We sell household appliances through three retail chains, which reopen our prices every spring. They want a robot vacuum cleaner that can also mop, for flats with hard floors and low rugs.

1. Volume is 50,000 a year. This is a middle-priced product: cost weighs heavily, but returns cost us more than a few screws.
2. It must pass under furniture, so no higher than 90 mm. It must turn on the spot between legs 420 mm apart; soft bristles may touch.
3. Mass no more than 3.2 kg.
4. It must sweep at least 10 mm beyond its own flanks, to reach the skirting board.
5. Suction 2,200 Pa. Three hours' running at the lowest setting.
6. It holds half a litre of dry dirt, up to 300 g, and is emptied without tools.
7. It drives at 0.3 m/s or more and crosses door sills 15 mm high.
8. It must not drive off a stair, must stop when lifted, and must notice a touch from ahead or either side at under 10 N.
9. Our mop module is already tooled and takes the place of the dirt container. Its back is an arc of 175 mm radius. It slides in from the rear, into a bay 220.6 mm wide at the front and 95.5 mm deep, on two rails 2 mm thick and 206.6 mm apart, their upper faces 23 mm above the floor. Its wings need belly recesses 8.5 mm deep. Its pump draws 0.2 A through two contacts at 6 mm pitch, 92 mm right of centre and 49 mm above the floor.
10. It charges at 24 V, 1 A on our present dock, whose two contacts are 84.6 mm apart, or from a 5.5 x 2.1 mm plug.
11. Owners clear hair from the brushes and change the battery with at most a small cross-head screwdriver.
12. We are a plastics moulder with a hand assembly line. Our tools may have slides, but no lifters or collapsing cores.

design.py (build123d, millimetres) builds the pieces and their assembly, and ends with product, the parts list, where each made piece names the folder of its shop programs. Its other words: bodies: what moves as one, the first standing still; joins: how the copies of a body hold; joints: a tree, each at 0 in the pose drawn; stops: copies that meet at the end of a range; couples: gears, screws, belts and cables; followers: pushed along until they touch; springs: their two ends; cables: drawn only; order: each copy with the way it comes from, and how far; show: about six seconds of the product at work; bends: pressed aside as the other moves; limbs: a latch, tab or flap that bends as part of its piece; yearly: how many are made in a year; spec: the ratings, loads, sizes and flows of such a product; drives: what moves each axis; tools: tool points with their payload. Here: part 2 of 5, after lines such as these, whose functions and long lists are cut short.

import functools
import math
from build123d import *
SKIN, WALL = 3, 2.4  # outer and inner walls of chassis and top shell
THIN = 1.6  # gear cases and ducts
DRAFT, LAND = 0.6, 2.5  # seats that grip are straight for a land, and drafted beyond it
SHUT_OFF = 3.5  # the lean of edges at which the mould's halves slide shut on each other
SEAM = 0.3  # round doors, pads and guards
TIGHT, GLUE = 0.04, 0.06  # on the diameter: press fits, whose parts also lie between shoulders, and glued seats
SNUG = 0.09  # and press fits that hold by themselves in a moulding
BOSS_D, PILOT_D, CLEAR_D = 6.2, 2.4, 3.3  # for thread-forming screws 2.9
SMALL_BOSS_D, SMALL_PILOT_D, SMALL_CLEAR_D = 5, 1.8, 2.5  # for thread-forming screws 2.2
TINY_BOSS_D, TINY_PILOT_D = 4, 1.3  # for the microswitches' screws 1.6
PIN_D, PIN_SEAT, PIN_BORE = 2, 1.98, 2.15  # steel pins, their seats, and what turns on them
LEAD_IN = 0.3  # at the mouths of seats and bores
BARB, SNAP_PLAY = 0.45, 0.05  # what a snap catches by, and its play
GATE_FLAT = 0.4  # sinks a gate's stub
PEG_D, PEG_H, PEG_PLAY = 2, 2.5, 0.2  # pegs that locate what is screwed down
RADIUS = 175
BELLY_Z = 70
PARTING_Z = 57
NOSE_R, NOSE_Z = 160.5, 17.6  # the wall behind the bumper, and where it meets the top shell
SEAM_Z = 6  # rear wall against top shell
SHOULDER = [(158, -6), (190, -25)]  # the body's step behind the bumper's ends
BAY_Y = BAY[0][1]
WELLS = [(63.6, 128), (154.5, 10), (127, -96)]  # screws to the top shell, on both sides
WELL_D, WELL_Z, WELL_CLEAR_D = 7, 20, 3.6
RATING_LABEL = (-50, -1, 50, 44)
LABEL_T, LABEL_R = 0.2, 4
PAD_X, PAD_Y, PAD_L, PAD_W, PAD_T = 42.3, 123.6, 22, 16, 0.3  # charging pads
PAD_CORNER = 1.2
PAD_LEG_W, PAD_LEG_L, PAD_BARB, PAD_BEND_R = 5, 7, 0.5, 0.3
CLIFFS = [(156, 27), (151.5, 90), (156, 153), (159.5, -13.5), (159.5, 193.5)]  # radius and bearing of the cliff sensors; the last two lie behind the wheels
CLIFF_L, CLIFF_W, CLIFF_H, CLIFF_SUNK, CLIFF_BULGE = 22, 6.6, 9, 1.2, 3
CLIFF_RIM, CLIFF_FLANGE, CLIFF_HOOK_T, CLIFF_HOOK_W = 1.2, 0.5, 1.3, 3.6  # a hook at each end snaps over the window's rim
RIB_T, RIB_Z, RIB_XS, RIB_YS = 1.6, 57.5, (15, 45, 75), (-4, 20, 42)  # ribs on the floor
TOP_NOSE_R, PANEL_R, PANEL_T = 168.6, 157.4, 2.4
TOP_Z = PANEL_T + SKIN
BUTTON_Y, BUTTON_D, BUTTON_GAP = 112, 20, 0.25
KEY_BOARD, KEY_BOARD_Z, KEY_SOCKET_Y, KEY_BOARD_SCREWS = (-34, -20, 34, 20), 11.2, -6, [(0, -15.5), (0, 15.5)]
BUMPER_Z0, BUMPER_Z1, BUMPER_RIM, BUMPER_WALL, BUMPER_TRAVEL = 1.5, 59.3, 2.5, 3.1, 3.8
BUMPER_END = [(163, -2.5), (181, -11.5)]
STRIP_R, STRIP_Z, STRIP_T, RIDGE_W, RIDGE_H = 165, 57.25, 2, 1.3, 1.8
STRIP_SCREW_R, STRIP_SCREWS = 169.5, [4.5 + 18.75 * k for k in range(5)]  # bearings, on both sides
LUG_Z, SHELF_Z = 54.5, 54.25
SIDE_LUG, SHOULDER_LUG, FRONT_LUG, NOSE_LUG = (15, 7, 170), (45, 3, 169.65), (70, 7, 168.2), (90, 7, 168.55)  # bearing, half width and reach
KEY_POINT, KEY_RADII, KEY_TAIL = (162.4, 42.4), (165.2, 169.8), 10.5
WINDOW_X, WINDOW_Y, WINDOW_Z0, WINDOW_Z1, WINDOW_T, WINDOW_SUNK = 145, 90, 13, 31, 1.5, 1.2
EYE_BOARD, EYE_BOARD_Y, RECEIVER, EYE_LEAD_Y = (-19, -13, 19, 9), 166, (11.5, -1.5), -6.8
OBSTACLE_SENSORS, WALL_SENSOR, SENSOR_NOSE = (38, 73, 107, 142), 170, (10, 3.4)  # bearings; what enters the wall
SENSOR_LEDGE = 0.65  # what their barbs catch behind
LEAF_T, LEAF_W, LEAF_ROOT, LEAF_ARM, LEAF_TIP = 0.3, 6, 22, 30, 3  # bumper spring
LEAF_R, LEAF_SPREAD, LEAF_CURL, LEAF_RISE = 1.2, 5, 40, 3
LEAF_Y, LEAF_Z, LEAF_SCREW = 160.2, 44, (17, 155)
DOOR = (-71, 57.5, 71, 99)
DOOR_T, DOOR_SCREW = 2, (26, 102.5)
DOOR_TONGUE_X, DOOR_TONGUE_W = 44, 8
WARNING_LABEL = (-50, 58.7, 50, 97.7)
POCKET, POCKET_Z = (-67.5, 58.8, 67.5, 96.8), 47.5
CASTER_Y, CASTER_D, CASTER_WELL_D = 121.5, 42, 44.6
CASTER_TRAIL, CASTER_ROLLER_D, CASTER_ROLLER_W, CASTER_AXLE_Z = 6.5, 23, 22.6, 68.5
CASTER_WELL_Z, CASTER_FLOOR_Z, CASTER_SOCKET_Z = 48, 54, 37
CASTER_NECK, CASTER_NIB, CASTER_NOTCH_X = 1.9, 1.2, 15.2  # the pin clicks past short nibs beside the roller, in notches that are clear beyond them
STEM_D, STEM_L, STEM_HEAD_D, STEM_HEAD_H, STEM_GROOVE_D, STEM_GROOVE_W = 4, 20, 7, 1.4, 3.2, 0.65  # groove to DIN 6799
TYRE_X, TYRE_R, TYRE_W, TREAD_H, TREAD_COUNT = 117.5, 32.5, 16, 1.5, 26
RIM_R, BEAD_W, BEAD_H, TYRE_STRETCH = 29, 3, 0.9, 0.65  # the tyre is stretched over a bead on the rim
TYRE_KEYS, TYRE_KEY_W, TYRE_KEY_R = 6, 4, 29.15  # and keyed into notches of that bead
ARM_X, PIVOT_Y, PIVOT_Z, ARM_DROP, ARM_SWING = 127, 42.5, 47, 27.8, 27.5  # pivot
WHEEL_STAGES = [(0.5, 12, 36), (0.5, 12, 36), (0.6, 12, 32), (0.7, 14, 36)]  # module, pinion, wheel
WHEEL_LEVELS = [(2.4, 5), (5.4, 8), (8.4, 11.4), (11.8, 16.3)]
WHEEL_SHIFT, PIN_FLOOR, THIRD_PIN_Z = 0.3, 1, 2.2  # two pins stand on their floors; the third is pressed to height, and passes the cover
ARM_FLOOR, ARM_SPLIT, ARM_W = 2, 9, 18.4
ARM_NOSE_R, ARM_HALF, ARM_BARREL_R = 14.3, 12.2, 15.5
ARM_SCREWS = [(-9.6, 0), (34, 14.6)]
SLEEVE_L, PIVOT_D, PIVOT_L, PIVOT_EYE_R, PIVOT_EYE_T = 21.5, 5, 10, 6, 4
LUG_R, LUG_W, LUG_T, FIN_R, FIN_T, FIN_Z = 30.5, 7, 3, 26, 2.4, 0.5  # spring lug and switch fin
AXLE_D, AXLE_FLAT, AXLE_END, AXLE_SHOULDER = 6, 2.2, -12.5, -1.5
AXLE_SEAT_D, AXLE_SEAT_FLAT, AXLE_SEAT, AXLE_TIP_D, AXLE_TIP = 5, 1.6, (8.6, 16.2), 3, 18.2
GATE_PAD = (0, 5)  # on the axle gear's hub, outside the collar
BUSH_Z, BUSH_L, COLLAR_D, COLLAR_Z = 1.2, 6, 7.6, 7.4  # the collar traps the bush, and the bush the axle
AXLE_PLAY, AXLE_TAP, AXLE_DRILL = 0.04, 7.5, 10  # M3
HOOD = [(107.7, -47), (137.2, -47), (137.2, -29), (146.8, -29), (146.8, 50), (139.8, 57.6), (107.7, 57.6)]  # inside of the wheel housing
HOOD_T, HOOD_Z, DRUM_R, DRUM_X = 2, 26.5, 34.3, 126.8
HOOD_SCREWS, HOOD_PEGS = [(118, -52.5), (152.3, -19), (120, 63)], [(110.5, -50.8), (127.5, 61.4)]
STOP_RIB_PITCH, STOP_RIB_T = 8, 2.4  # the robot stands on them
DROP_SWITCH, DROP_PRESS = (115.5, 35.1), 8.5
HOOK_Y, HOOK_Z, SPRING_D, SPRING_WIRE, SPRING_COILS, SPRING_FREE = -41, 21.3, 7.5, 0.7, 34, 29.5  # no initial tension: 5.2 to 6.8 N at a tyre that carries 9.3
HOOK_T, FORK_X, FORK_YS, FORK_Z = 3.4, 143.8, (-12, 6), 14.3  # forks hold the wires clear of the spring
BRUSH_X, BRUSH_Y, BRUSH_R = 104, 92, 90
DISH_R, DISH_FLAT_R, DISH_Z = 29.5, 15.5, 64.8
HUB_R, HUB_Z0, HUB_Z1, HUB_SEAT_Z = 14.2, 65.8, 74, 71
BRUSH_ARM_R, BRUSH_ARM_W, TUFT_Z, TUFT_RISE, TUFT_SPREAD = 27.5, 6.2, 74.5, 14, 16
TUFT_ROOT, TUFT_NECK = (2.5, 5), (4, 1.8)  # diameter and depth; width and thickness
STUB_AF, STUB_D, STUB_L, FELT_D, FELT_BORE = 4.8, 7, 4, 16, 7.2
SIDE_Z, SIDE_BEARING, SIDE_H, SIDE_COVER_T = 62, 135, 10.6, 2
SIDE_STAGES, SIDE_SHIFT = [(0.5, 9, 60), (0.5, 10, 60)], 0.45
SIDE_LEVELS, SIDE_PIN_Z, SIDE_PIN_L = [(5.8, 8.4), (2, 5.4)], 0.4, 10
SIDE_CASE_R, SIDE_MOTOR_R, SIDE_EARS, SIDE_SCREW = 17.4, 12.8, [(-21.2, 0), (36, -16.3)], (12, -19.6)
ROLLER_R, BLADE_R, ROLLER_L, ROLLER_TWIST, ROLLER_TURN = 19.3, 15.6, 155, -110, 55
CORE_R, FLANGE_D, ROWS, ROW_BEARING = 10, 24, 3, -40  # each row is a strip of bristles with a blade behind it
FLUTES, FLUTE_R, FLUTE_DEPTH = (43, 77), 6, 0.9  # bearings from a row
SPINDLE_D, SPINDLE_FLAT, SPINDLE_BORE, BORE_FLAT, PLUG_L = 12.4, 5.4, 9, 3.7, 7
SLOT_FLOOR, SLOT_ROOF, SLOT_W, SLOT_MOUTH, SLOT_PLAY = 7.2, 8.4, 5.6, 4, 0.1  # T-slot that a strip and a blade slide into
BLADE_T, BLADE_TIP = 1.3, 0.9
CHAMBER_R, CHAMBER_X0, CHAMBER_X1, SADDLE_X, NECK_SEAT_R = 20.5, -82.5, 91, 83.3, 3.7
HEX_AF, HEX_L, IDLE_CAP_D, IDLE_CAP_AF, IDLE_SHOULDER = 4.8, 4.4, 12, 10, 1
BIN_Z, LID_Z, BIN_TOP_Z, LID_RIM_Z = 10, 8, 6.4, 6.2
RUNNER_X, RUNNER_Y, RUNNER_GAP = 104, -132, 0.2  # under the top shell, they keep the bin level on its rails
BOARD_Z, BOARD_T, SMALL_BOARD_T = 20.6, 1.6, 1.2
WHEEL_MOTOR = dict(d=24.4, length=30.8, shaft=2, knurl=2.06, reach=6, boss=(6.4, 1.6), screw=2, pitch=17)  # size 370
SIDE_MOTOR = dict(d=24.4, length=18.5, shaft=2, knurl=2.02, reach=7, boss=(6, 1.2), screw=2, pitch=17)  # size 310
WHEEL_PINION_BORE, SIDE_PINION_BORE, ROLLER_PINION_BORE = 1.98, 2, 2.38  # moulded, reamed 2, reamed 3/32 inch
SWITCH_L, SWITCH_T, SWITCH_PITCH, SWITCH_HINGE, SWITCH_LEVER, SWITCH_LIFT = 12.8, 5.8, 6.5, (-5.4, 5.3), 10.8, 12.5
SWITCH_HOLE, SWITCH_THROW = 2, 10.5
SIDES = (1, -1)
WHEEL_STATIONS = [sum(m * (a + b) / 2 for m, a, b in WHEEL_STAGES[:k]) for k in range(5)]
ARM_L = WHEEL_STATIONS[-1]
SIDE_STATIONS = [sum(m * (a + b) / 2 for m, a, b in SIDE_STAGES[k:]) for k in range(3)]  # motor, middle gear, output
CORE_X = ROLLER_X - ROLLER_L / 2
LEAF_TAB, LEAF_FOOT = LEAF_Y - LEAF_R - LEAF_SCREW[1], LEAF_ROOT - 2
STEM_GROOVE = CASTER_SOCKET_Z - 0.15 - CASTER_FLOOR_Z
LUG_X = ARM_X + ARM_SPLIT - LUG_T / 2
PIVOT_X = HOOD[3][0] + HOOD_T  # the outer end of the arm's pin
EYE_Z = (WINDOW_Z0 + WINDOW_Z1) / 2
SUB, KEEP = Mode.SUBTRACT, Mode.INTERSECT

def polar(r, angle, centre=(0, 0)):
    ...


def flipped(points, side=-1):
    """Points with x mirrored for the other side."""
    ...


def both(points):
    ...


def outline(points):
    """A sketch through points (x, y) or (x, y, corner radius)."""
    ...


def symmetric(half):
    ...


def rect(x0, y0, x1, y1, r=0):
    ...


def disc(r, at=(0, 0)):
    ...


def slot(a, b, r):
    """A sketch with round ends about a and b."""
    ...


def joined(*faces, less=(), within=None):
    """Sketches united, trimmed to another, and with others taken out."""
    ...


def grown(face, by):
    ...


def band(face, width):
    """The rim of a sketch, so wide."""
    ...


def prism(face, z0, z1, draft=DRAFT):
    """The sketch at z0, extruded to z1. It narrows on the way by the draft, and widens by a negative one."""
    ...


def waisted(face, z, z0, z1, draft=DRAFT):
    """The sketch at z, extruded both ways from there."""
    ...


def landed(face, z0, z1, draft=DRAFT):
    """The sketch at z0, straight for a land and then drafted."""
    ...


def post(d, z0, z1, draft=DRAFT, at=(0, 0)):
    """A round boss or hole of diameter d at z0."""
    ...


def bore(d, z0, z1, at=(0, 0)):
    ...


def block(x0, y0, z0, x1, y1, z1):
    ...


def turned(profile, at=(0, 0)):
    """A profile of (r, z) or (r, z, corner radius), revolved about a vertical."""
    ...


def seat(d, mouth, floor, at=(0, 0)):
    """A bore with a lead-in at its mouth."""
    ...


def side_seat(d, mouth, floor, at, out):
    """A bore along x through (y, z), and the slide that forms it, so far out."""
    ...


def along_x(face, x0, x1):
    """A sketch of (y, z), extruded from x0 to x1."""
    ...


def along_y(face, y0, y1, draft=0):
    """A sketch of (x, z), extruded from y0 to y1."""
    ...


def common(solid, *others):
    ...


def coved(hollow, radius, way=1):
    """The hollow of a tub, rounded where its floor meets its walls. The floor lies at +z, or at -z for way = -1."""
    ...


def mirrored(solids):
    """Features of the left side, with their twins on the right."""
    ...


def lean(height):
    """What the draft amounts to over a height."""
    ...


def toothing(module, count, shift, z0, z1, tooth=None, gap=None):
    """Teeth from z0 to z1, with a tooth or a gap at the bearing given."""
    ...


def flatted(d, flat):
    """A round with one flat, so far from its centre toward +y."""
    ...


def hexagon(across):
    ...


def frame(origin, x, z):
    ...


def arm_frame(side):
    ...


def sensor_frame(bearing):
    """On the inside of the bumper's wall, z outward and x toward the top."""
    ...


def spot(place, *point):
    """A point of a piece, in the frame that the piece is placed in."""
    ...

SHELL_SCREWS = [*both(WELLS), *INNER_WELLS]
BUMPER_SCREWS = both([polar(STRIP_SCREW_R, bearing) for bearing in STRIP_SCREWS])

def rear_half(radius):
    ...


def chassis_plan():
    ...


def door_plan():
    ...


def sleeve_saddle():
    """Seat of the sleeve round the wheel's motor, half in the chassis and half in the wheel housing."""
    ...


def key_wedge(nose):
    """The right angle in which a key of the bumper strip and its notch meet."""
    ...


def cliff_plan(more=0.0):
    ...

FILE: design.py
def make_top_shell():
    plan = joined(disc(TOP_NOSE_R), rear_half(RADIUS - lean(PARTING_Z - SEAM_Z)))
    button, key_screws = (0, BUTTON_Y), [(x, BUTTON_Y + y) for x, y in KEY_BOARD_SCREWS]
    with BuildPart() as shell:
        add(prism(plan, SEAM_Z, 0, 2))
        fillet(shell.faces().sort_by(Axis.Z)[0].edges(), 2)
        add(prism(grown(plan, -2.2), SEAM_Z, SKIN, 2), mode=SUB)
        add(post(2 * (PANEL_R + WALL), 1, TOP_Z, 2))
        add(prism(joined(band(grown(chassis_plan(), -0.3), 1.8), within=rect(-200, SHOULDER[0][1] + 1.5, 200, 200)), 2, NOSE_Z))  # skirt behind the bumper
        ribs = [rect(x - RIB_T / 2, BAY_Y + 4, x + RIB_T / 2, math.sqrt((PANEL_R - 2) ** 2 - x * x)) for x in (-80, -40, 40, 80)]
        ribs += [rect(-math.sqrt((PANEL_R - 2) ** 2 - y * y), y - RIB_T / 2, math.sqrt((PANEL_R - 2) ** 2 - y * y), y + RIB_T / 2) for y in (-70, -20, 30, 80)]
        add([prism(rib, TOP_Z - 0.5, TOP_Z + 2.3, 1) for rib in ribs])
        add([post(BOSS_D + 0.8, 2, WELL_Z - WALL, at=at) for at in SHELL_SCREWS] + [post(SMALL_BOSS_D, 2, KEY_BOARD_Z, at=at) for at in key_screws])
        add(mirrored([prism(rect(WELLS[1][0], WELLS[1][1] - 3.2, NOSE_R - 1.5, WELLS[1][1] + 3.2), 2, NOSE_Z - 1)]))
        runner = outline([(RUNNER_Y, 2), (RUNNER_Y, SEAM_Z - 1), (RUNNER_Y + 8, LID_Z - RUNNER_GAP), (BAY_Y, LID_Z - RUNNER_GAP), (BAY_Y, 2)])
        add(mirrored([common(along_x(runner, RUNNER_X - 2, RUNNER_X + 2), prism(rect(RUNNER_X - 1, RUNNER_Y + 0.1, RUNNER_X + 1, BAY_Y - 1), 2, LID_Z, 1))]))
        add([post(PILOT_D, WELL_Z - WALL, TOP_Z, at=at) for at in SHELL_SCREWS] + [post(SMALL_PILOT_D, KEY_BOARD_Z, TOP_Z - 0.6, at=at) for at in key_screws], mode=SUB)
        add([bore(2 * (PANEL_R + SEAM), -1, PANEL_T), bore(BUTTON_D + 0.5, -1, TOP_Z + 1, button)], mode=SUB)
    return shell.part


def make_top_panel():
    with BuildPart() as panel:
        add(turned([(0, 0), (PANEL_R - 0.5, 0), (PANEL_R, 0.5), (PANEL_R, PANEL_T), (0, PANEL_T)]))
        add([bore(BUTTON_D + 0.5, -1, PANEL_T + 1, (0, BUTTON_Y)), block(-20, -RADIUS, -1, 20, GATE_FLAT - PANEL_R, PANEL_T + 1)], mode=SUB)
    return panel.part


def make_button():
    r, stem = BUTTON_D / 2, KEY_BOARD_Z - 4.3 - BUTTON_GAP
    with BuildPart() as button:
        add(turned([(0, 0.3), (r - 0.1, 0.3, 0.6), (r, TOP_Z), (r + 2, TOP_Z), (r + 2, TOP_Z + 1.1), (r - 1.5, TOP_Z + 1.1), (r - 1.6, 2.2), (1.6, 2.2), (1.5, stem), (0, stem)]))
    return button.part


def make_battery_door():
    z = BELLY_Z - DOOR_T
    with BuildPart() as door:
        add(prism(joined(door_plan(), less=[disc(CASTER_WELL_D / 2, (0, CASTER_Y))]), z, BELLY_Z, 0))
        add(mirrored([bore(7.4, BELLY_Z - 3.2, z + 0.5, DOOR_SCREW), block(DOOR_TONGUE_X - DOOR_TONGUE_W / 2, DOOR[1] - 1.8, z - 1.3, DOOR_TONGUE_X + DOOR_TONGUE_W / 2, POCKET[1] + 0.6, z)]))
        add(mirrored([bore(4.9, BELLY_Z - 1.9, BELLY_Z + 1, DOOR_SCREW), bore(SMALL_CLEAR_D, 60, BELLY_Z, DOOR_SCREW)]), mode=SUB)
        add(prism(grown(rect(*WARNING_LABEL, LABEL_R), 0.2), BELLY_Z - LABEL_T, BELLY_Z + 1, 0), mode=SUB)
    return door.part


def make_warning_label():
    with BuildPart() as label:
        extrude(rect(*WARNING_LABEL, LABEL_R), LABEL_T)
    return label.part


def make_rating_label():
    with BuildPart() as label:
        extrude(rect(*RATING_LABEL, LABEL_R), LABEL_T)
    return label.part


def pad_leg():
    """Half of a leg's outline: across, and down from the pad's face. Its barb catches under the belly."""
    half, catch = PAD_LEG_W / 2, SKIN + 0.05
    return [(half, catch), (half + PAD_BARB, catch), (half + PAD_BARB, catch + 0.6), (half - 0.8, PAD_LEG_L)]


def make_charging_pad():
    x, r = PAD_L / 2, PAD_BEND_R
    with BuildPart() as pad:
        add(prism(rect(-x, -PAD_W / 2, x, PAD_W / 2, PAD_CORNER), 0, PAD_T, 0))
        bend = joined(disc(r + PAD_T, (x, -r)), less=[disc(r, (x, -r))], within=rect(x, -r, x + 2, 2))
        leg = symmetric([(PAD_LEG_W / 2, -r), *((w, PAD_T - down) for w, down in pad_leg())])
        add(mirrored([along_y(bend, -PAD_LEG_W / 2, PAD_LEG_W / 2), along_x(leg, x + r, x + r + PAD_T)]))
    return pad.part


def make_cliff_window():
    plan, rim, half = cliff_plan(-SNAP_PLAY), 1 - CLIFF_H - CLIFF_RIM, (CLIFF_L - CLIFF_W) / 2 - 1
    with BuildPart() as window:
        add([prism(plan, 1 - CLIFF_H, 0), prism(joined(plan, rect(-half, -CLIFF_W / 2 - CLIFF_FLANGE, half, CLIFF_W / 2 + CLIFF_FLANGE, 0.3)), 1 - CLIFF_H, rim)])
        chamfer(window.edges().group_by(Axis.Z)[-1], 0.4)
        add(prism(cliff_plan(-1.1), rim, rim + 2, 0).fuse(prism(cliff_plan(-1.1), rim + 2, -1.2)), mode=SUB)  # the sensor is pressed in
    return window.part


# ---------------------------------------------------------------- bumper


def bumper_half():
    return symmetric([*BUMPER_END, (BUMPER_END[1][0], 200)])


def window_back():
    """All that lies behind the window."""
    return post(2 * (RADIUS - WINDOW_SUNK), SHELF_Z, 0)


def window_band(less=0.0):
    return rect(-WINDOW_X + less, WINDOW_Z0 + less, WINDOW_X - less, WINDOW_Z1 - less, 5 - less)


def sensor_opening(bearing, across, more=0.0):
    """The nose of a sensor, seen along the slide that forms its opening: its reach in x (across = 0) or y (1), and in z."""
    tall, wide = SENSOR_NOSE
    reach = [spot(sensor_frame(bearing), 0, s * wide / 2, out)[across] for s in SIDES for out in (0, 1.4 + 1.1 * across)]
    return rect(min(reach) - 0.1, EYE_Z - tall / 2 - SNAP_PLAY - more, max(reach) + 0.1, EYE_Z + tall / 2 + SNAP_PLAY + more)


def sensor_ledges():
    """All that lies within the ledges of the sensors' openings."""
    return post(2 * (RADIUS - BUMPER_WALL + SENSOR_LEDGE - SNAP_PLAY), SHELF_Z, 0, -DRAFT)


def window_seat(out):
    """The recess for the dark window, and the openings of receivers and sensors behind it; a slide forms them"""
    x, z = RECEIVER[0], EYE_Z - RECEIVER[1]
    with BuildPart() as recess:
        add(along_y(joined(window_band(), rect(-8, WINDOW_Z0 - GATE_FLAT, 8, WINDOW_Z1)), WINDOW_Y, RADIUS + out))  # with room for the window's gate
        add(window_back(), mode=SUB)
        add([along_y(rect(s * x - 4.5, z - 4.5, s * x + 4.5, z + 4.5, 1), RADIUS - 4.5, RADIUS + out) for s in SIDES])
        for bearing in OBSTACLE_SENSORS:
            opening, step = (along_y(sensor_opening(bearing, 0, more), polar(RADIUS, bearing)[1] - 8, RADIUS + out) for more in (0, BARB + SEAM))
            add([opening, step - sensor_ledges()])
    return recess.part


def wall_sensor_opening(out):
    """In the right flank; a slide forms it"""
    opening, step = (along_x(sensor_opening(WALL_SENSOR, 1, more), -RADIUS - out, polar(RADIUS, WALL_SENSOR)[0] + 4.5) for more in (0, BARB + SEAM))
    return opening.fuse(step - sensor_ledges())


def make_bumper():
    inner, rim, tall, short = RADIUS - BUMPER_WALL, RADIUS - BUMPER_RIM, lean(SHELF_Z - BUMPER_Z0), lean(BUMPER_Z1 - SHELF_Z)
    boss = joined(disc(SMALL_BOSS_D / 2, (STRIP_SCREW_R, 0)), rect(STRIP_SCREW_R, -SMALL_BOSS_D / 2, rim + 0.5, SMALL_BOSS_D / 2))
    with BuildPart() as bumper:
        add(turned([(RADIUS - short - 0.6, BUMPER_Z1), (RADIUS - short, BUMPER_Z1 - 0.6), (RADIUS, SHELF_Z), (RADIUS - tall, BUMPER_Z0 + 0.5), (RADIUS - tall - 0.5, BUMPER_Z0), (inner + tall, BUMPER_Z0), (inner, SHELF_Z), (rim - short, SHELF_Z), (rim, BUMPER_Z1)]))
        add(waisted(symmetric([*BUMPER_END, (BUMPER_END[1][0], -200)]), SHELF_Z, 0, BUMPER_Z1 + 1, -DRAFT), mode=SUB)
        # Screw bosses, shelves on the chassis' lugs, and the ribs and guides that the board is pressed into
        bosses = [waisted(boss, SHELF_Z, STRIP_Z - 7, STRIP_Z).moved(Rot(0, 0, bearing)) for bearing in STRIP_SCREWS]
        shelves = [prism(rect(STRIP_R, -5, rim + 0.5, 5), SHELF_Z, SHELF_Z - 2.2).moved(Rot(0, 0, bearing)) for bearing, _, _ in (SIDE_LUG, FRONT_LUG)]
        edge, face, top = EYE_BOARD[2] - SNUG / 2, EYE_BOARD_Y, EYE_Z - 2
        rib = prism(rect(edge - 2.7, face + 0.6, edge - 1.5, inner + 0.2), top, SHELF_Z, -DRAFT)
        guide = outline([(edge, inner), (edge, face), (edge - 1.2, face), (edge - 1.2, face - 1.2), (edge + 1.2, face - 1.2), (edge + 1.2, inner)])
        add(mirrored([*bosses, *shelves, rib, prism(guide, top, SHELF_Z, -DRAFT)]))
        board = rect(-edge, face, edge, face + SMALL_BOARD_T)
        add([prism(board, 0, EYE_Z - EYE_BOARD[1], 0), prism(board, top + 1, top - 0.1, -25)], mode=SUB)
        add([window_seat(1), wall_sensor_opening(1), *(post(SMALL_PILOT_D, STRIP_Z, 48, at=at) for at in BUMPER_SCREWS)], mode=SUB)
    return bumper.part


def make_bumper_window():
    with BuildPart() as window:
        add(post(2 * (RADIUS - WINDOW_SUNK + WINDOW_T), SHELF_Z, 0))
        add(window_back(), mode=SUB)
        add(along_y(window_band(0.2), WINDOW_Y, RADIUS + 1), mode=KEEP)
        chamfer(window.faces().sort_by_distance((0, RADIUS + 1, EYE_Z))[0].edges(), WINDOW_T - WINDOW_SUNK)
    return window.part


def make_bumper_strip():
    outer, top = RADIUS - BUMPER_RIM - 0.2, STRIP_Z + STRIP_T
    bays = [symmetric([(23, STRIP_R - 3), (15, STRIP_R + 0.7)]).moved(Rot(0, 0, bearing - 90)) for _, bearing in CLIFFS[:3:2]]  # round the cliff sensors
    opening = joined(disc(STRIP_R), *bays)
    gusset = along_y(outline([(STRIP_R + 1, top - 0.5), (outer - 0.5, top - 0.5), (outer - 0.5, top + 0.2), (STRIP_R + 1, top + RIDGE_H - 0.2)]), -0.6, 0.6)
    with BuildPart() as strip:
        add([bore(2 * outer, STRIP_Z, top), prism(grown(opening, RIDGE_W), top, top + RIDGE_H)])
        add(mirrored([gusset.moved(Rot(0, 0, bearing)) for bearing in (1.5, 12.5, 17.5, 35.5, 48, 54.5, 65.5, 76.5, 83.5)]) + [gusset.moved(Rot(0, 0, 90))])
        add(prism(opening, STRIP_Z, 70, -DRAFT), mode=SUB)
        add(prism(bumper_half(), STRIP_Z, 70), mode=KEEP)
        key = joined(key_wedge(1), within=rect(KEY_RADII[0], -KEY_TAIL, KEY_RADII[1], 5, 1).moved(Rot(0, 0, SIDE_LUG[0])))
        add(mirrored([prism(key, STRIP_Z + 0.5, LUG_Z + 0.2, 0)]))
        add([*(bore(SMALL_CLEAR_D, 50, 70, at) for at in BUMPER_SCREWS), block(-20, outer - GATE_FLAT, 50, 20, RADIUS, 70)], mode=SUB)
    return strip.part


def leaf_arm():
    """The section of one arm of the bumper spring: straights, and bends as (angle, inner radius)."""
    return [LEAF_ROOT, (LEAF_SPREAD, LEAF_R), LEAF_ARM, (-LEAF_CURL, LEAF_R), LEAF_TIP]


def strip_section(start, heading, steps, thickness):
    """A bent strip's section. Its middle line leaves start at the heading."""
    edges, at = {1: [], -1: []}, start
    for step in steps:
        side = lambda point, way, s: polar(s * thickness / 2, way + 90, point)
        if isinstance(step, tuple):
            turn, r = step[0], math.copysign(step[1] + thickness / 2, step[0])
            centre = polar(r, heading + 90, at)
            for s in edges:
                edges[s].append(Edge.make_three_point_arc(*(polar(r - s * thickness / 2, heading - 90 + turn * k / 2, centre) for k in range(3))))
            at, heading = polar(r, heading - 90 + turn, centre), heading + turn
        else:
            for s in edges:
                edges[s].append(Edge.make_line(side(at, heading, s), side(polar(step, heading, at), heading, s)))
            at = polar(step, heading, at)
    ends = [Edge.make_line(edges[1][k] @ t, edges[-1][k] @ t) for k, t in ((0, 0), (-1, 1))]
    return Face(Wire([*edges[1], *edges[-1], *ends]))


def make_bumper_spring():
    """The tab lies on z = 0, its bend begins at y = 0, and the leaf stands toward +z."""
    tab, rise = LEAF_TAB, LEAF_R + LEAF_T
    with BuildPart() as spring:
        add(along_x(strip_section((-tab - 3, LEAF_T / 2), 0, [tab + 3, (90, LEAF_R), LEAF_RISE - rise + 1], LEAF_T), -LEAF_FOOT, LEAF_FOOT))
        add(mirrored([prism(strip_section((0, LEAF_R + LEAF_T / 2), 0, leaf_arm(), LEAF_T), LEAF_RISE, LEAF_RISE + LEAF_W, 0)]))
        add([bore(SMALL_CLEAR_D, -1, 1, at) for at in both([(LEAF_SCREW[0], -tab)])], mode=SUB)
    return spring.part


# ---------------------------------------------------------------- caster


def make_caster_body():
    r, half, top = CASTER_D / 2, CASTER_ROLLER_W / 2 + 0.5, CASTER_AXLE_Z + 6.8
    dome = lambda t: turned([(0, CASTER_FLOOR_Z - 2 - t), (r - t, CASTER_FLOOR_Z - 2 - t), (r - t - 0.4, top - t, 10 - t), (0, top - t)])
    front = CASTER_ROLLER_D / 2 - CASTER_TRAIL + 1
    pocket = joined(rect(-half, -r, half, front - 2.5), disc(24, (0, front + 0.8 - 24)), within=rect(-half, -r - 1, half, r))
    bed = PIN_D + 0.04
    notch = lambda neck: joined(disc(bed / 2), symmetric([(neck / 2, 0), (neck / 2, 1.2), (1.3, 3), (1.5, 9)])).moved(Pos(-CASTER_TRAIL, CASTER_AXLE_Z))
    with BuildPart() as hollow:
        add(dome(1.8))
        add([prism(joined(grown(pocket, 1.8), rect(-r, -r, r, -11.5)), 48, 80, -DRAFT), prism(rect(-r, -12, r, 2.6 - CASTER_TRAIL), CASTER_AXLE_Z - 2.8, 80, -DRAFT)], mode=SUB)
    with BuildPart() as body:
        add(dome(0))
        add(hollow.part, mode=SUB)
        add(post(STEM_D + 5, CASTER_FLOOR_Z - 1, CASTER_WELL_Z))
        add([prism(joined(pocket, within=disc(r - 2)), CASTER_FLOOR_Z, 80, -DRAFT), prism(rect(-half - 0.15, -r - 1, half + 0.15, -8), CASTER_AXLE_Z - 5, 80, -DRAFT)], mode=SUB)
        add([along_x(notch(CASTER_NECK), -CASTER_NOTCH_X, CASTER_NOTCH_X), bore(STEM_D - TIGHT, 40, 60)], mode=SUB)
        add([along_x(notch(bed), s * (half + CASTER_NIB), s * CASTER_NOTCH_X) for s in SIDES], mode=SUB)
    return body.part


def make_caster_roller():
    r, half, mouth = CASTER_ROLLER_D / 2, CASTER_ROLLER_W / 2, PIN_BORE / 2 + lean(CASTER_ROLLER_W / 2)
    with BuildPart() as roller:
        with BuildSketch(Plane.XZ):
            with BuildLine():
                ThreePointArc((r - 2.6, -half), (r, 0), (r - 2.6, half))
                Polyline((r - 2.6, half), (mouth, half), (PIN_BORE / 2, LAND), (PIN_BORE / 2, -LAND), (mouth, -half), (r - 2.6, -half))
            make_face()
        revolve()
        add([turned([(2.8, s * (half + 1)), (r - 4, s * (half + 1)), (r - 4.2, s * 1.2), (3, s * 1.2)]) for s in SIDES], mode=SUB)  # cored from both ends
    return roller.part


def stem_profile():
    """(r, z); the head bears on z = 0."""
    r, head = STEM_D / 2, STEM_HEAD_D / 2
    return [(0, -STEM_L), (r - 0.4, -STEM_L), (r, 0.4 - STEM_L), (r, 0), (head, 0), (head, STEM_HEAD_H - 0.3), (head - 0.3, STEM_HEAD_H), (0, STEM_HEAD_H)]


def make_caster_stem():
    with BuildPart() as stem:
        add(turned(stem_profile()))
        add(prism(joined(disc(STEM_D), less=[disc(STEM_GROOVE_D / 2)]), STEM_GROOVE, STEM_GROOVE - STEM_GROOVE_W, 0), mode=SUB)
    return stem.part

# ---------------------------------------------------------------- drive wheels


def arm_plan(less=0.0):
    half = ARM_HALF - less
    return joined(disc(ARM_NOSE_R - less), rect(0, -half, ARM_L, half), disc(ARM_BARREL_R - less, (ARM_L, 0)))


def arm_ear():
    x, y = ARM_SCREWS[1]
    return slot((x, y - 1.2), (x, y), 2.7)


def motor_holes(motor, z0, z1, at=(0, 0), bearing=90):
    """Pilot for a motor's boss, and holes for its two face screws."""
    return [bore(motor["boss"][0] + 0.1, z0, z1, at), *(bore(motor["screw"] + 0.3, z0, z1, polar(s * motor["pitch"] / 2, bearing, at)) for s in SIDES)]


def fin_plan():
    return rect(-FIN_T / 2, ARM_NOSE_R - 1.5, FIN_T / 2, FIN_R, 0.6).moved(Rot(0, 0, ARM_DROP))

def make_wheel_arm():
    axle, lug, pins = (ARM_L, 0), LUG_W / 2, [(x, 0) for x in WHEEL_STATIONS[1:4]]
    with BuildPart() as arm:
        add(prism(arm_plan(), ARM_SPLIT, 0, 1))
        add([post(2 * ARM_NOSE_R, ARM_SPLIT, -SLEEVE_L, 1), prism(arm_ear(), ARM_SPLIT, 2)])  # the sleeve round the motor is the inner trunnion
        add(prism(outline([(-lug - 1, ARM_NOSE_R - 2), (lug + 1, ARM_NOSE_R - 2), (lug, LUG_R + 3.2, 2), (-lug, LUG_R + 3.2, 2)]), ARM_SPLIT, ARM_SPLIT - LUG_T, 0))
        add([prism(fin_plan(), FIN_Z, -10), prism(rect(-1.2, ARM_NOSE_R - 2, 1.2, ARM_NOSE_R + 1.3), ARM_SPLIT - 1, HOOD[0][0] + 0.3 - ARM_X)])
        add([coved(prism(arm_plan(THIN), ARM_SPLIT, ARM_FLOOR), THIN / 2, -1), post(WHEEL_MOTOR["d"] + 0.2, 0, -SLEEVE_L - 1, -DRAFT)], mode=SUB)
        add([post(SMALL_BOSS_D - 0.2, ARM_SPLIT, 1, -DRAFT, ARM_SCREWS[0]), post(13.4, 1, BUSH_Z + BUSH_L, at=axle)])
        add([post(4.2, 1, low - 0.15, at=at) for at, (low, _) in zip(pins, WHEEL_LEVELS)])
        add([seat(10 - 2 * TIGHT, BUSH_Z + BUSH_L, BUSH_Z, axle), bore(AXLE_D + 0.6, -1, ARM_SPLIT, axle), bore(2.6, 0, ARM_SPLIT, (0, LUG_R)), *motor_holes(WHEEL_MOTOR, -1, ARM_FLOOR + 0.1)], mode=SUB)
        add([post(SMALL_PILOT_D, ARM_SPLIT, 2, at=at) for at in ARM_SCREWS] + [seat(PIN_SEAT, low - 0.15, PIN_FLOOR, at) for at, (low, _) in zip(pins, WHEEL_LEVELS)], mode=SUB)
    return arm.part


def make_wheel_arm_cover():
    top, lid, pins = ARM_W - 1.7, ARM_SPLIT + 1.7, [(x, 0) for x in WHEEL_STATIONS[1:4]]
    hub, mouths = PIVOT_X - PIVOT_EYE_T - 0.3 - ARM_X, [high + 0.15 for _, high in WHEEL_LEVELS[1:3]]
    dome = lambda less: joined(arm_plan(less), within=rect(7.5 + less, -20, 80, 20))
    with BuildPart() as cover:
        add(prism(dome(0), ARM_SPLIT, ARM_W))
        fillet(cover.faces().sort_by(Axis.Z)[-1].edges(), 0.8)
        add(prism(joined(arm_plan(), arm_ear()), ARM_SPLIT, lid, 0))
        add(post(PIVOT_D + 5.4, lid - 1, hub))  # it turns on the housing's pin
        add([prism(dome(THIN), ARM_SPLIT, top), seat(PIVOT_D + 0.12, hub, lid - 0.2)], mode=SUB)
        add([post(4.2, top + 0.5, z, at=at) for at, z in zip(pins, mouths)])
        add([prism(joined(band(disc(ARM_NOSE_R - THIN - 0.15), 1), within=rect(-7, 2, 4, 20) if s > 0 else rect(-7, -20, 4, -2)), lid - 1, ARM_SPLIT - 1.5, 0) for s in SIDES])  # lap of the seam
        add([*(seat(PIN_D + 0.06, z, top, at) for at, z in zip(pins, mouths)), seat(PIN_D + 0.06, top, ARM_W + 1, pins[2]), seat(AXLE_TIP_D + 0.1, top, ARM_W + 1, (ARM_L, 0))], mode=SUB)
        add([bore(SMALL_CLEAR_D, 0, lid + 1, at) for at in ARM_SCREWS], mode=SUB)
    return cover.part


def make_wheel_pinion():
    (module, count, _), (low, high) = WHEEL_STAGES[0], WHEEL_LEVELS[0]
    with BuildPart() as pinion:
        add(toothing(module, count, WHEEL_SHIFT, low - 0.2, high + 0.6, tooth=0))
        add(seat(WHEEL_PINION_BORE, low - 0.2, ARM_SPLIT), mode=SUB)
    return pinion.part


def wheel_gear(stage):
    """The wheel of one stage with the pinion of the next."""
    (module, _, count), (next_module, next_count, _) = WHEEL_STAGES[stage : stage + 2]
    (low, high), (_, top) = WHEEL_LEVELS[stage : stage + 2]
    top += 0.2 * (stage == 2)
    with BuildPart() as gear:
        add([toothing(module, count, -WHEEL_SHIFT, low, high, gap=180), toothing(next_module, next_count, WHEEL_SHIFT, high, top, tooth=0)])
        add(seat(PIN_BORE, low, top + 1), mode=SUB)
    return gear.part


def make_wheel_gear_1():
    return wheel_gear(0)


def make_wheel_gear_2():
    return wheel_gear(1)


def make_wheel_gear_3():
    return wheel_gear(2)


def make_axle_gear():
    (module, _, count), (low, high) = WHEEL_STAGES[3], WHEEL_LEVELS[3]
    with BuildPart() as gear:
        add([toothing(module, count, -WHEEL_SHIFT, low, high, gap=180), post(9.4, low + 1, AXLE_SEAT[0]), post(2.4, low + 1, AXLE_SEAT[0], at=GATE_PAD), bore(8, high - 1, high + 0.2)])
        add(turned([(4.8, high + 1), (9.2, high + 1), (9.1, low + 2.2), (4.9, low + 2.2)]), mode=SUB)
        add([prism(flatted(AXLE_SEAT_D - TIGHT, AXLE_SEAT_FLAT), 0, ARM_W, 0), prism(flatted(AXLE_SEAT_D + 2 * LEAD_IN, AXLE_SEAT_FLAT + LEAD_IN), AXLE_SEAT[0], AXLE_SEAT[0] + 0.4, 45)], mode=SUB)
    return gear.part


def axle_profile():
    """(r, z) from the wheel's end to the tip."""
    r, seat, tip = (AXLE_D - AXLE_PLAY) / 2, AXLE_SEAT_D / 2, AXLE_TIP_D / 2
    return [(r - 0.3, AXLE_END), (r, AXLE_END + 0.3), (r, COLLAR_Z), (COLLAR_D / 2, COLLAR_Z), (COLLAR_D / 2, AXLE_SEAT[0]),
            (seat, AXLE_SEAT[0]), (seat, AXLE_SEAT[1] - 0.3), (seat - 0.3, AXLE_SEAT[1]), (tip, AXLE_SEAT[1]), (tip, AXLE_TIP - 0.3), (tip - 0.3, AXLE_TIP)]


def make_axle():
    with BuildPart() as axle:
        add(turned([(0, AXLE_END), *axle_profile(), (0, AXLE_TIP)]))
        add([block(-4, AXLE_FLAT, AXLE_END - 1, 4, 4, AXLE_SHOULDER), block(-4, AXLE_SEAT_FLAT, AXLE_SEAT[0], 4, 4, AXLE_TIP + 1)], mode=SUB)
        add(turned([(0, AXLE_END), (1.5, AXLE_END), (1.5, AXLE_END + AXLE_TAP), (1.25, AXLE_END + AXLE_TAP), (1.25, AXLE_END + AXLE_DRILL), (0, AXLE_END + AXLE_DRILL + 0.75)]), mode=SUB)  # M3
    return axle.part


def rim_profile(half, more=0.0):
    """(r, z) of the tyre's seat, about its middle."""
    side = [(RIM_R + more - lean(half), half), (RIM_R + more, BEAD_W / 2 + 0.3), (RIM_R + more + BEAD_H, BEAD_W / 2)]
    return [*((r, -z) for r, z in side), *side[::-1]]


def make_wheel_hub():
    middle, half = TYRE_X - ARM_X, TYRE_W / 2 - 0.3
    face, back = middle - half, middle + half
    with BuildPart() as hub:
        add(turned([(0, face), *((r, middle + z) for r, z in rim_profile(half)), (RIM_R - 2, back), (RIM_R - 2.3, face + 2, 1), (5.6, face + 2, 1), (5.5, AXLE_END), (5, AXLE_END + 1), (4.85, AXLE_SHOULDER), (0, AXLE_SHOULDER)]))
        with PolarLocations(0, 6):
            add(prism(rect(4.4, -0.7, RIM_R - 1.2, 0.7), face + 1, back - 4))
        with PolarLocations(0, TYRE_KEYS):
            add(block(TYRE_KEY_R, -TYRE_KEY_W / 2, middle - BEAD_W, TYRE_R, TYRE_KEY_W / 2, middle + BEAD_W), mode=SUB)
        add([bore(7, face - 1, AXLE_END - 2), bore(CLEAR_D, face, 0), landed(flatted(AXLE_D, AXLE_FLAT + 0.02), AXLE_END, 0, -DRAFT)], mode=SUB)
        add(prism(flatted(AXLE_D + 1, AXLE_FLAT + 0.5), AXLE_SHOULDER, AXLE_SHOULDER - 0.6, 45), mode=SUB)
    return hub.part


def make_tyre():
    half, base = TYRE_W / 2, TYRE_R - TREAD_H
    chevron = outline([(0, -3.3), (4.1, 0.2), (4.1, 4.4), (0, 0.9), (-4.1, 4.4), (-4.1, 0.2)])
    shoulder = [(4.9, -2.6), (half + 0.5, -0.4), (half + 0.5, 4), (4.9, 1.8)]
    with BuildPart() as tread:
        with PolarLocations(0, TREAD_COUNT):
            add([prism(face, base - 1, TYRE_R + 1, 0).moved(frame((0, 0, 0), (0, 0, 1), (1, 0, 0))) for face in (chevron, outline(shoulder), outline(flipped(shoulder)))])
        add(turned([(base - 0.5, -half + 0.1), (TYRE_R - 0.7, -half + 0.1), (TYRE_R, -3, 12), (TYRE_R, 3, 12), (TYRE_R - 0.7, half - 0.1), (base - 0.5, half - 0.1)]), mode=KEEP)
    with BuildPart() as tyre:
        add(turned([*rim_profile(half, -TYRE_STRETCH), (base, half), (base, -half)]))
        add(tread.part)
        with PolarLocations(0, TYRE_KEYS):
            add(block(TYRE_KEY_R - TYRE_STRETCH, 0.1 - TYRE_KEY_W / 2, -BEAD_W, base - 1, TYRE_KEY_W / 2 - 0.1, BEAD_W))
    return tyre.part


def lug_slot():
    """Where the arm's lug passes the wheel housing's roof at the ends of its swing: (rear y, front y). The rear end is its stop."""
    flank = lambda r: LUG_W / 2 + (LUG_R + 3.2 - r) / (LUG_R + 5.2 - ARM_NOSE_R)
    ends = []
    for tilt, way, z in ((ARM_DROP, -1, HOOD_Z), (ARM_DROP - ARM_SWING, 1, HOOD_Z + HOOD_T)):
        cos, sin, r = math.cos(math.radians(tilt)), math.sin(math.radians(tilt)), PIVOT_Z - z
        for _ in range(4):
            r = (PIVOT_Z - z - way * flank(r) * sin) / cos
        ends.append(PIVOT_Y - r * sin + way * flank(r) * cos)
    return ends


def pivot_bore(out):
    """The seat of the arm's pin; a slide forms it"""
    return side_seat(PIVOT_D - TIGHT, PIVOT_X, PIVOT_X - PIVOT_EYE_T - 0.4, (PIVOT_Y, PIVOT_Z), out)


def hook_sides(front):
    """Those of the spring's hook. They lean from its tip to the roof, as the steel under the tip does"""
    plan = rect(LUG_X - 1.6, HOOK_Y - 4.8, LUG_X + 1.6, HOOK_Y + 1)
    return common(prism(plan, HOOK_Z - 1.8, HOOD_Z + 3, -SHUT_OFF), block(0, -60, 0, RADIUS, front, 40)), prism(plan, HOOK_Z - 1.8, 10)


def saddle_tongue():
    """What fills the housing's half of the saddle, with a leaning outer face."""
    deep = ARM_NOSE_R - 0.3
    return common(sleeve_saddle(), prism(rect(HOOD[0][0] - HOOD_T + lean(deep) - 0.02, 20, RADIUS, 65), PIVOT_Z - deep - 0.1, PIVOT_Z, -SHUT_OFF))


def make_wheel_housing():
    wheel = polar(ARM_L, 180 - ARM_DROP + ARM_SWING, (PIVOT_Y, PIVOT_Z))  # the axle when the robot stands on it
    drum = lambda t: common(along_x(disc(DRUM_R + t, wheel), 100, 135), prism(grown(rect(HOOD[0][0] + 0.5, HOOD[0][1] + 0.5, DRUM_X - 0.5, 40), 0.5 + t), PIVOT_Z, 5))
    x, y = DROP_SWITCH
    rear, front = lug_slot()
    with BuildPart() as housing:
        add([prism(grown(outline(HOOD), HOOD_T), PIVOT_Z, HOOD_Z), drum(HOOD_T)])
        add([*(bore(BOSS_D + 1.4, PIVOT_Z, PIVOT_Z - HOOD_T, at) for at in HOOD_SCREWS), *(bore(PEG_D + 3, PIVOT_Z, PIVOT_Z - HOOD_T, at) for at in HOOD_PEGS)])
        add(bore(SWITCH_HOLE - 0.1, HOOD_Z + 1, HOOD_Z - 3, (x - SWITCH_PITCH / 2, y)))  # locates the drop switch
        hook = outline([(HOOK_Y, HOOD_Z + 1), (HOOK_Y, HOOK_Z - 3.8, 1), (HOOK_Y - 4.8, HOOK_Z - 3.8), (HOOK_Y - 4.8, HOOK_Z - 1.8), (HOOK_Y - HOOK_T, HOOK_Z - 1.8), (HOOK_Y - HOOK_T, HOOD_Z + 1)])
        add([common(along_x(hook, LUG_X - 3, LUG_X + 3), sides) for sides in hook_sides(0)])
        add([prism(rect(FORK_X - 4.7, at - 1, FORK_X + 4.7, at + 1), HOOD_Z + 1, FORK_Z - 5.8) for at in FORK_YS])
        add(prism(rect(FORK_X - 3.2, FORK_YS[0] - 2, FORK_X + 3.2, FORK_YS[1] + 2), FORK_Z, 0, -DRAFT), mode=SUB)
        add([coved(prism(outline(HOOD), PIVOT_Z, HOOD_Z + HOOD_T), HOOD_T / 2, -1), drum(0), sleeve_saddle()], mode=SUB)
        # Two ribs that seat the arm's barrel, and the eye of the arm's pin
        ribs = [prism(rect(DRUM_X + 0.8, wheel[0] + s * STOP_RIB_PITCH / 2 - STOP_RIB_T / 2, HOOD[3][0] + 0.5, wheel[0] + s * STOP_RIB_PITCH / 2 + STOP_RIB_T / 2), HOOD_Z + 1, wheel[1] - ARM_BARREL_R + 1.5) for s in SIDES]
        barrel = post(2 * ARM_BARREL_R, ARM_SPLIT, 0, 1).fuse(post(2 * ARM_BARREL_R, ARM_SPLIT, ARM_W + 2.5)).moved(frame((ARM_X, *wheel), (0, 1, 0), (1, 0, 0)))
        eye = outline([(PIVOT_Y - PIVOT_EYE_R - 0.25, HOOD_Z + 1), (PIVOT_Y + PIVOT_EYE_R + 0.25, HOOD_Z + 1), (PIVOT_Y + PIVOT_EYE_R, PIVOT_Z), (PIVOT_Y - PIVOT_EYE_R, PIVOT_Z)])
        cheek = prism(rect(PIVOT_X - PIVOT_EYE_T, 30, PIVOT_X, 55), PIVOT_Z, PIVOT_Z + PIVOT_EYE_R)
        web = prism(rect(PIVOT_X - PIVOT_EYE_T, 30, PIVOT_X - 1, 55), PIVOT_Z, HOOD_Z, -DRAFT)
        add([*(rib - barrel for rib in ribs), common(along_x(disc(PIVOT_EYE_R, (PIVOT_Y, PIVOT_Z)), 140, 150), cheek), common(along_x(eye, 140, 150), web)])
        add(post(TINY_BOSS_D, HOOD_Z + 1, HOOD_Z + 5, at=(x + SWITCH_PITCH / 2, y)))
        add([hook_sides(HOOK_Y - HOOK_T)[0], block(LUG_X - LUG_T / 2 - 0.7, rear, HOOD_Z - 1, LUG_X + LUG_T / 2 + 0.7, front + 0.6, HOOD_Z + 3),
             block(ARM_X - 10.7, PIVOT_Y - FIN_T / 2 - 0.5, HOOD_Z - 1, ARM_X + 1.2, HOOD[-1][1] - 1.5, HOOD_Z + 3)], mode=SUB)
        add([post(TINY_PILOT_D, HOOD_Z, HOOD_Z + 6, at=(x + SWITCH_PITCH / 2, y)), *(bore(CLEAR_D, 40, 50, at) for at in HOOD_SCREWS)], mode=SUB)
        add([*(bore(PEG_D + PEG_PLAY, PIVOT_Z - HOOD_T - 1, 50, at) for at in HOOD_PEGS), pivot_bore(1)], mode=SUB)
    return housing.part


def spring_ends(side):
    """Where the wheel's spring leaves the arm's lug and the housing's hook."""
    return spot(arm_frame(side), LUG_W / 2 + 1.1, side * LUG_R, ARM_SPLIT - LUG_T / 2), [side * LUG_X, HOOK_Y, HOOK_Z]


def coil(d, wire, length):
    with BuildPart() as spring:
        add(bore(d, 0, length))
        add(bore(d - 2 * wire, 0, length), mode=SUB)
    return spring.part


def make_wheel_spring():
    return coil(SPRING_D, SPRING_WIRE, round(math.dist(*spring_ends(1)), 1))


def other_hand(part, plane):
    with BuildPart() as twin:
        add(part)
        mirror(about=plane, mode=Mode.REPLACE)
    return twin.part


def make_right_wheel_arm():
    return other_hand(make_wheel_arm(), Plane.XZ)


def make_right_wheel_arm_cover():
    return other_hand(make_wheel_arm_cover(), Plane.XZ)


def make_right_wheel_housing():
    return other_hand(make_wheel_housing(), Plane.YZ)


# ---------------------------------------------------------------- side brushes


def side_plan(less=0.0):
    motor, middle, _ = SIDE_STATIONS
    return joined(slot((0, 0), (middle, 0), SIDE_CASE_R - less), slot((middle, 0), (motor, 0), SIDE_MOTOR_R - less))


def side_ears():
    return [slot(at, (at[0] * 0.85, 0) if not at[1] else (at[0], at[1] * 0.8), BOSS_D / 2 + 0.3) for at in SIDE_EARS]


def side_screw_ear():
    """For the screw that holds case and cover together."""
    x, y = SIDE_SCREW
    return slot((x, y), (x, y + 1), SMALL_BOSS_D / 2)


def make_side_case():
    middle = (SIDE_STATIONS[1], 0)
    with BuildPart() as case:
        add([prism(side_plan(), SIDE_H, 0), *(prism(ear, SIDE_H, SIDE_H - 2, 0) for ear in side_ears()), prism(side_screw_ear(), SIDE_H, SIDE_H - 6.5), bore(STUB_D + 3.4, 1, SIDE_Z - DISH_Z + 0.1)])
        add(prism(side_plan(THIN), SIDE_H, THIN), mode=SUB)
        add([bore(STUB_D + 3, 1, SIDE_LEVELS[1][0] - 0.15), bore(5, 1, SIDE_LEVELS[1][0] - 0.25, middle)])
        add([seat(STUB_D + 0.2, SIDE_LEVELS[1][0] - 0.15, -5), seat(PIN_D + 0.06, SIDE_LEVELS[1][0] - 0.25, -1, middle), *(bore(CLEAR_D, 0, SIDE_H, at) for at in SIDE_EARS)], mode=SUB)
        add(post(SMALL_PILOT_D, SIDE_H, SIDE_H - 5.3, at=SIDE_SCREW), mode=SUB)
    return case.part


def make_side_cover():
    motor, middle, _ = SIDE_STATIONS
    with BuildPart() as cover:
        add(prism(joined(side_plan(), *side_ears(), side_screw_ear()), SIDE_H, SIDE_H + SIDE_COVER_T, 0))
        add([*(prism(joined(band(side_plan(THIN + 0.15), 1.2), within=rect(-12, s, middle + 6, 20 * s)), SIDE_H + 1, SIDE_H - 1.2, 0) for s in SIDES), bore(5, SIDE_H + 1, SIDE_LEVELS[0][1] + 0.2, (middle, 0)), bore(6.6, SIDE_H + 1, SIDE_LEVELS[0][1] + 0.5)])
        add([seat(3.75, SIDE_LEVELS[0][1] + 0.5, SIDE_H + 0.6), seat(PIN_SEAT, SIDE_LEVELS[0][1] + 0.2, SIDE_PIN_Z + SIDE_PIN_L, (middle, 0))], mode=SUB)
        add(bore(2.6, SIDE_H, SIDE_H + 0.6 + GATE_FLAT), mode=SUB)  # room for the output gear's gate
        add([*(bore(CLEAR_D, 0, 20, at) for at in SIDE_EARS), bore(SMALL_CLEAR_D, 0, 20, SIDE_SCREW)], mode=SUB)
        add([*motor_holes(SIDE_MOTOR, SIDE_H, 20, (motor, 0)), *(bore(4.8, 0, SIDE_H, (motor, s * SIDE_MOTOR["pitch"] / 2)) for s in SIDES)], mode=SUB)
    return cover.part


def make_right_side_case():
    return other_hand(make_side_case(), Plane.XZ)


def make_right_side_cover():
    return other_hand(make_side_cover(), Plane.XZ)


def make_side_pinion():
    (module, count, _), (low, high) = SIDE_STAGES[0], SIDE_LEVELS[0]
    with BuildPart() as pinion:
        add(toothing(module, count, SIDE_SHIFT, low - 0.2, high + 0.8, tooth=180))
        add(bore(SIDE_PINION_BORE, 0, 20), mode=SUB)
    return pinion.part


def make_side_gear():
    (module, _, count), (next_module, next_count, _) = SIDE_STAGES
    (low, high), (bottom, _) = SIDE_LEVELS
    with BuildPart() as gear:
        add([toothing(module, count, -SIDE_SHIFT, low, high, gap=0), toothing(next_module, next_count, SIDE_SHIFT, bottom - 0.1, low, tooth=180)])
        add(seat(PIN_BORE, high, 0), mode=SUB)
    return gear.part


def make_brush_gear():
    (module, _, count), (low, high), neck = SIDE_STAGES[1], SIDE_LEVELS[1], SIDE_Z - HUB_Z0
    with BuildPart() as gear:
        add([toothing(module, count, -SIDE_SHIFT, low, high, gap=0), bore(STUB_D, neck, low), bore(3.6, high, SIDE_H + 0.4)])
        add(prism(rect(-STUB_AF / 2, -STUB_AF / 2, STUB_AF / 2, STUB_AF / 2, 0.4), neck, neck - STUB_L, 0))
        add([turned([(4, high + 1), (12, high + 1), (11.9, low + 1.8), (4.1, low + 1.8)]), post(SMALL_PILOT_D, neck - STUB_L, low + 1)], mode=SUB)
    return gear.part


def make_felt_washer():
    with BuildPart() as washer:
        extrude(joined(disc(FELT_D / 2), less=[disc(FELT_BORE / 2)]), HUB_Z0 - DISH_Z)
    return washer.part


def tuft_frame(k):
    """At the mouth of one arm of the brush hub, x along the bristles."""
    return Rot(0, 0, 120 * k) * Pos(BRUSH_ARM_R, 0, TUFT_Z) * Rot(0, -TUFT_RISE, 0)


def tuft_root(play=0.0):
    """The bristles' round root, or its hole."""
    d, depth = TUFT_ROOT
    return along_x(disc((d - play) / 2), -depth, 1)


def brush_arm_side():
    mouth = lambda along, up: spot(tuft_frame(0), along, 0, up)[::2]
    return outline([(10, HUB_Z0 + 4), (16.5, HUB_Z0 + 4, 4), (*mouth(-6, 2.1), 4), mouth(0, 2.1), mouth(0, -2.1), (*mouth(-4.7, -2.1), 2), (17.5, HUB_Z0 + 1, 5), (10, HUB_Z0 + 1)])


def brush_hub_moulding():
    square = lambda across, r=0: rect(-across / 2, -across / 2, across / 2, across / 2, r)
    with BuildPart() as hub:
        add(turned([(0, HUB_Z0), (HUB_R, HUB_Z0), (HUB_R - 0.2, HUB_Z1 - 2, 4.5), (5, HUB_Z1, 10), (0, HUB_Z1)]))
        with PolarLocations(0, 3):
            add(common(along_y(brush_arm_side(), -5, 5), prism(rect(5, -BRUSH_ARM_W / 2, 35, BRUSH_ARM_W / 2), HUB_Z0, 80)))
        add(turned([(5.5, HUB_Z0 - 1), (HUB_R - 2, HUB_Z0 - 1), (HUB_R - 2.3, HUB_Z1 - 3.8, 2.5), (5.7, HUB_Z1 - 2.4)]), mode=SUB)
        add([prism(square(5.8, 0.8), HUB_SEAT_Z, HUB_Z1 + 1, -DRAFT), landed(square(STUB_AF + 0.06), HUB_Z0 + STUB_L, HUB_Z0 - 1, -DRAFT), bore(SMALL_CLEAR_D, 60, 80)], mode=SUB)
    return hub.part


def make_brush_hub():
    with BuildPart() as hub:
        add(brush_hub_moulding())
        add([tuft_root().moved(tuft_frame(k)) for k in range(3)], mode=SUB)  # drilled for the tufts
    return hub.part


def make_tuft():
    """Nylon bristles in three fanned layers."""
    (wide, thick), reach = TUFT_NECK, (BRUSH_R - BRUSH_ARM_R) / math.cos(math.radians(TUFT_RISE))
    with BuildPart() as tuft:
        add([tuft_root(GLUE), block(0, -wide / 2, -thick / 2, 3, wide / 2, thick / 2)])
        for layer, count in ((-1, 7), (0, 8), (1, 7)):
            ray = lambda k, x: (x, (k - (count - 1) / 2) / 8 * (wide - 0.2 + (TUFT_SPREAD - wide) * x / reach))
            points = [ray(-0.35, 1)]
            for k in range(count):
                end = reach - 1.2 * (k % 3)
                points += [ray(k - 0.27, end), ray(k + 0.27, end), ray(k + 0.5, 24 + 5 * (k % 3)) if k < count - 1 else ray(k + 0.35, 1)]
            add(prism(outline(points), -0.35, 0.35, 0).moved(Pos(0, 0, 0.45 * layer) * Rot(0, -0.9 * layer, 0)))
    return tuft.part


# ---------------------------------------------------------------- main roller and its guard


def spindle_plug(way):
    """It is pressed into the spindle's end, whose bore has the same draft."""
    with BuildPart() as plug:
        add(prism(flatted(SPINDLE_BORE + SNUG, BORE_FLAT + SNUG / 2), 0, way * (PLUG_L - 0.5)))
        chamfer(plug.faces().sort_by(Axis.Z)[-(way > 0)].edges(), LEAD_IN)
    return plug.part


def spindle_bores(out):
    """The hollows at the spindle's two ends; a slide forms each"""
    half, section, mouth = ROLLER_L / 2, flatted(SPINDLE_BORE, BORE_FLAT), flatted(SPINDLE_BORE + 2 * LEAD_IN, BORE_FLAT + LEAD_IN)
    with BuildPart() as hollow:
        add([prism(section, 0, half - 1), prism(mouth, -out, 0, 0), prism(mouth, 0, 3 * LEAD_IN, 25)])
    return [hollow.part, hollow.part.mirror(Plane.XY.offset(half))]


def spindle_bar():
    """Its flat keys the core."""
    return prism(flatted(SPINDLE_D, SPINDLE_FLAT), 0, ROLLER_L, 0)


def make_roller_spindle():
    with BuildPart() as spindle:
        add(spindle_bar())
        add(spindle_bores(1), mode=SUB)
    return spindle.part


def twisted(section, z0, z1):
    """A section that winds along the roller, and lies as it is drawn at the middle."""
    start = Pos(0, 0, z0) * Rot(0, 0, ROLLER_TWIST * (z0 / ROLLER_L - 0.5))
    return Solid.extrude_linear_with_rotation(section.moved(start), (0, 0, z0), (0, 0, z1 - z0), ROLLER_TWIST * (z1 - z0) / ROLLER_L)


def row_frames():
    return [Rot(0, 0, ROW_BEARING + 360 * k / ROWS) for k in range(ROWS)]


def fluted_barrel():
    flute = joined(disc(FLUTE_R, (CORE_R + FLUTE_R - FLUTE_DEPTH, 0)), within=rect(0, -FLUTE_R, CORE_R + 0.3, FLUTE_R))
    half = [(SLOT_FLOOR, SLOT_W / 2), (SLOT_ROOF, SLOT_W / 2), (SLOT_ROOF, SLOT_MOUTH / 2), (CORE_R + 1, SLOT_MOUTH / 2)]
    grooves = [outline([*((r, -w) for r, w in half), *half[::-1]]), *(flute.moved(Rot(0, 0, bearing)) for bearing in FLUTES)]
    with BuildPart() as barrel:
        add(bore(2 * CORE_R, 0, ROLLER_L))
        add([twisted(groove.moved(row), -1, ROLLER_L + 1) for row in row_frames() for groove in grooves], mode=SUB)
    return barrel.part


def make_roller_core():
    """Hard TPU over a stiff spindle, so that its winding T-slots strip from the mould"""
    with BuildPart() as core:
        add(fluted_barrel())
        add(spindle_bar(), mode=SUB)
    return core.part


def make_roller_drive_end():
    neck = CHAMBER_X0 - WALL - 0.4 - CORE_X
    with BuildPart() as end:
        add([bore(FLANGE_D, -2, 0), spindle_plug(1), post(6.6, -2, neck), prism(hexagon(HEX_AF), neck, neck - HEX_L)])
        chamfer(end.edges().group_by(Axis.Z)[0], 0.5)
        add([post(SPINDLE_BORE - 4.6, PLUG_L, 0), post(2.4, 1, neck - 2)], mode=SUB)
    return end.part


def make_roller_idle_end():
    with BuildPart() as end:
        add([bore(FLANGE_D, 0, 2), spindle_plug(-1), bore(6, 2, 2.6)])
        add([landed(disc((3 - SNUG) / 2), 2.3, -PLUG_L, -DRAFT), seat(3 - SNUG, 2.6, 2)], mode=SUB)  # for the roller's pin
    return end.part


def make_idle_cap():
    """It lies in the chassis' saddle, its flats upright. The head of the roller's pin keeps its bush, and so the cap, on the roller."""
    length = SADDLE_X + 2.4 - CORE_X - ROLLER_L - 2.8
    with BuildPart() as cap:
        add(prism(joined(disc(IDLE_CAP_D / 2), within=rect(-10, -IDLE_CAP_AF / 2, 10, IDLE_CAP_AF / 2)), 0, length))
        add([seat(6 - TIGHT, length, IDLE_SHOULDER), bore(3.6, -1, length)], mode=SUB)
    return cap.part


def blade_section():
    """Its foot hooks under one lip of the T-slot."""
    floor, roof, toe, back = SLOT_FLOOR + SLOT_PLAY / 2, SLOT_ROOF - SLOT_PLAY / 2, SLOT_PLAY - SLOT_W / 2, SLOT_PLAY - SLOT_MOUTH / 2
    tip = math.sqrt(BLADE_R**2 - back**2)
    return outline([(floor, toe), (roof, toe), (roof, back), (tip, back), (tip, back + BLADE_TIP), (CORE_R, back + BLADE_T), (floor, back + BLADE_T)])


def make_roller_blade():
    with BuildPart() as blade:
        add(twisted(blade_section(), SLOT_PLAY, ROLLER_L - SLOT_PLAY))
    return blade.part
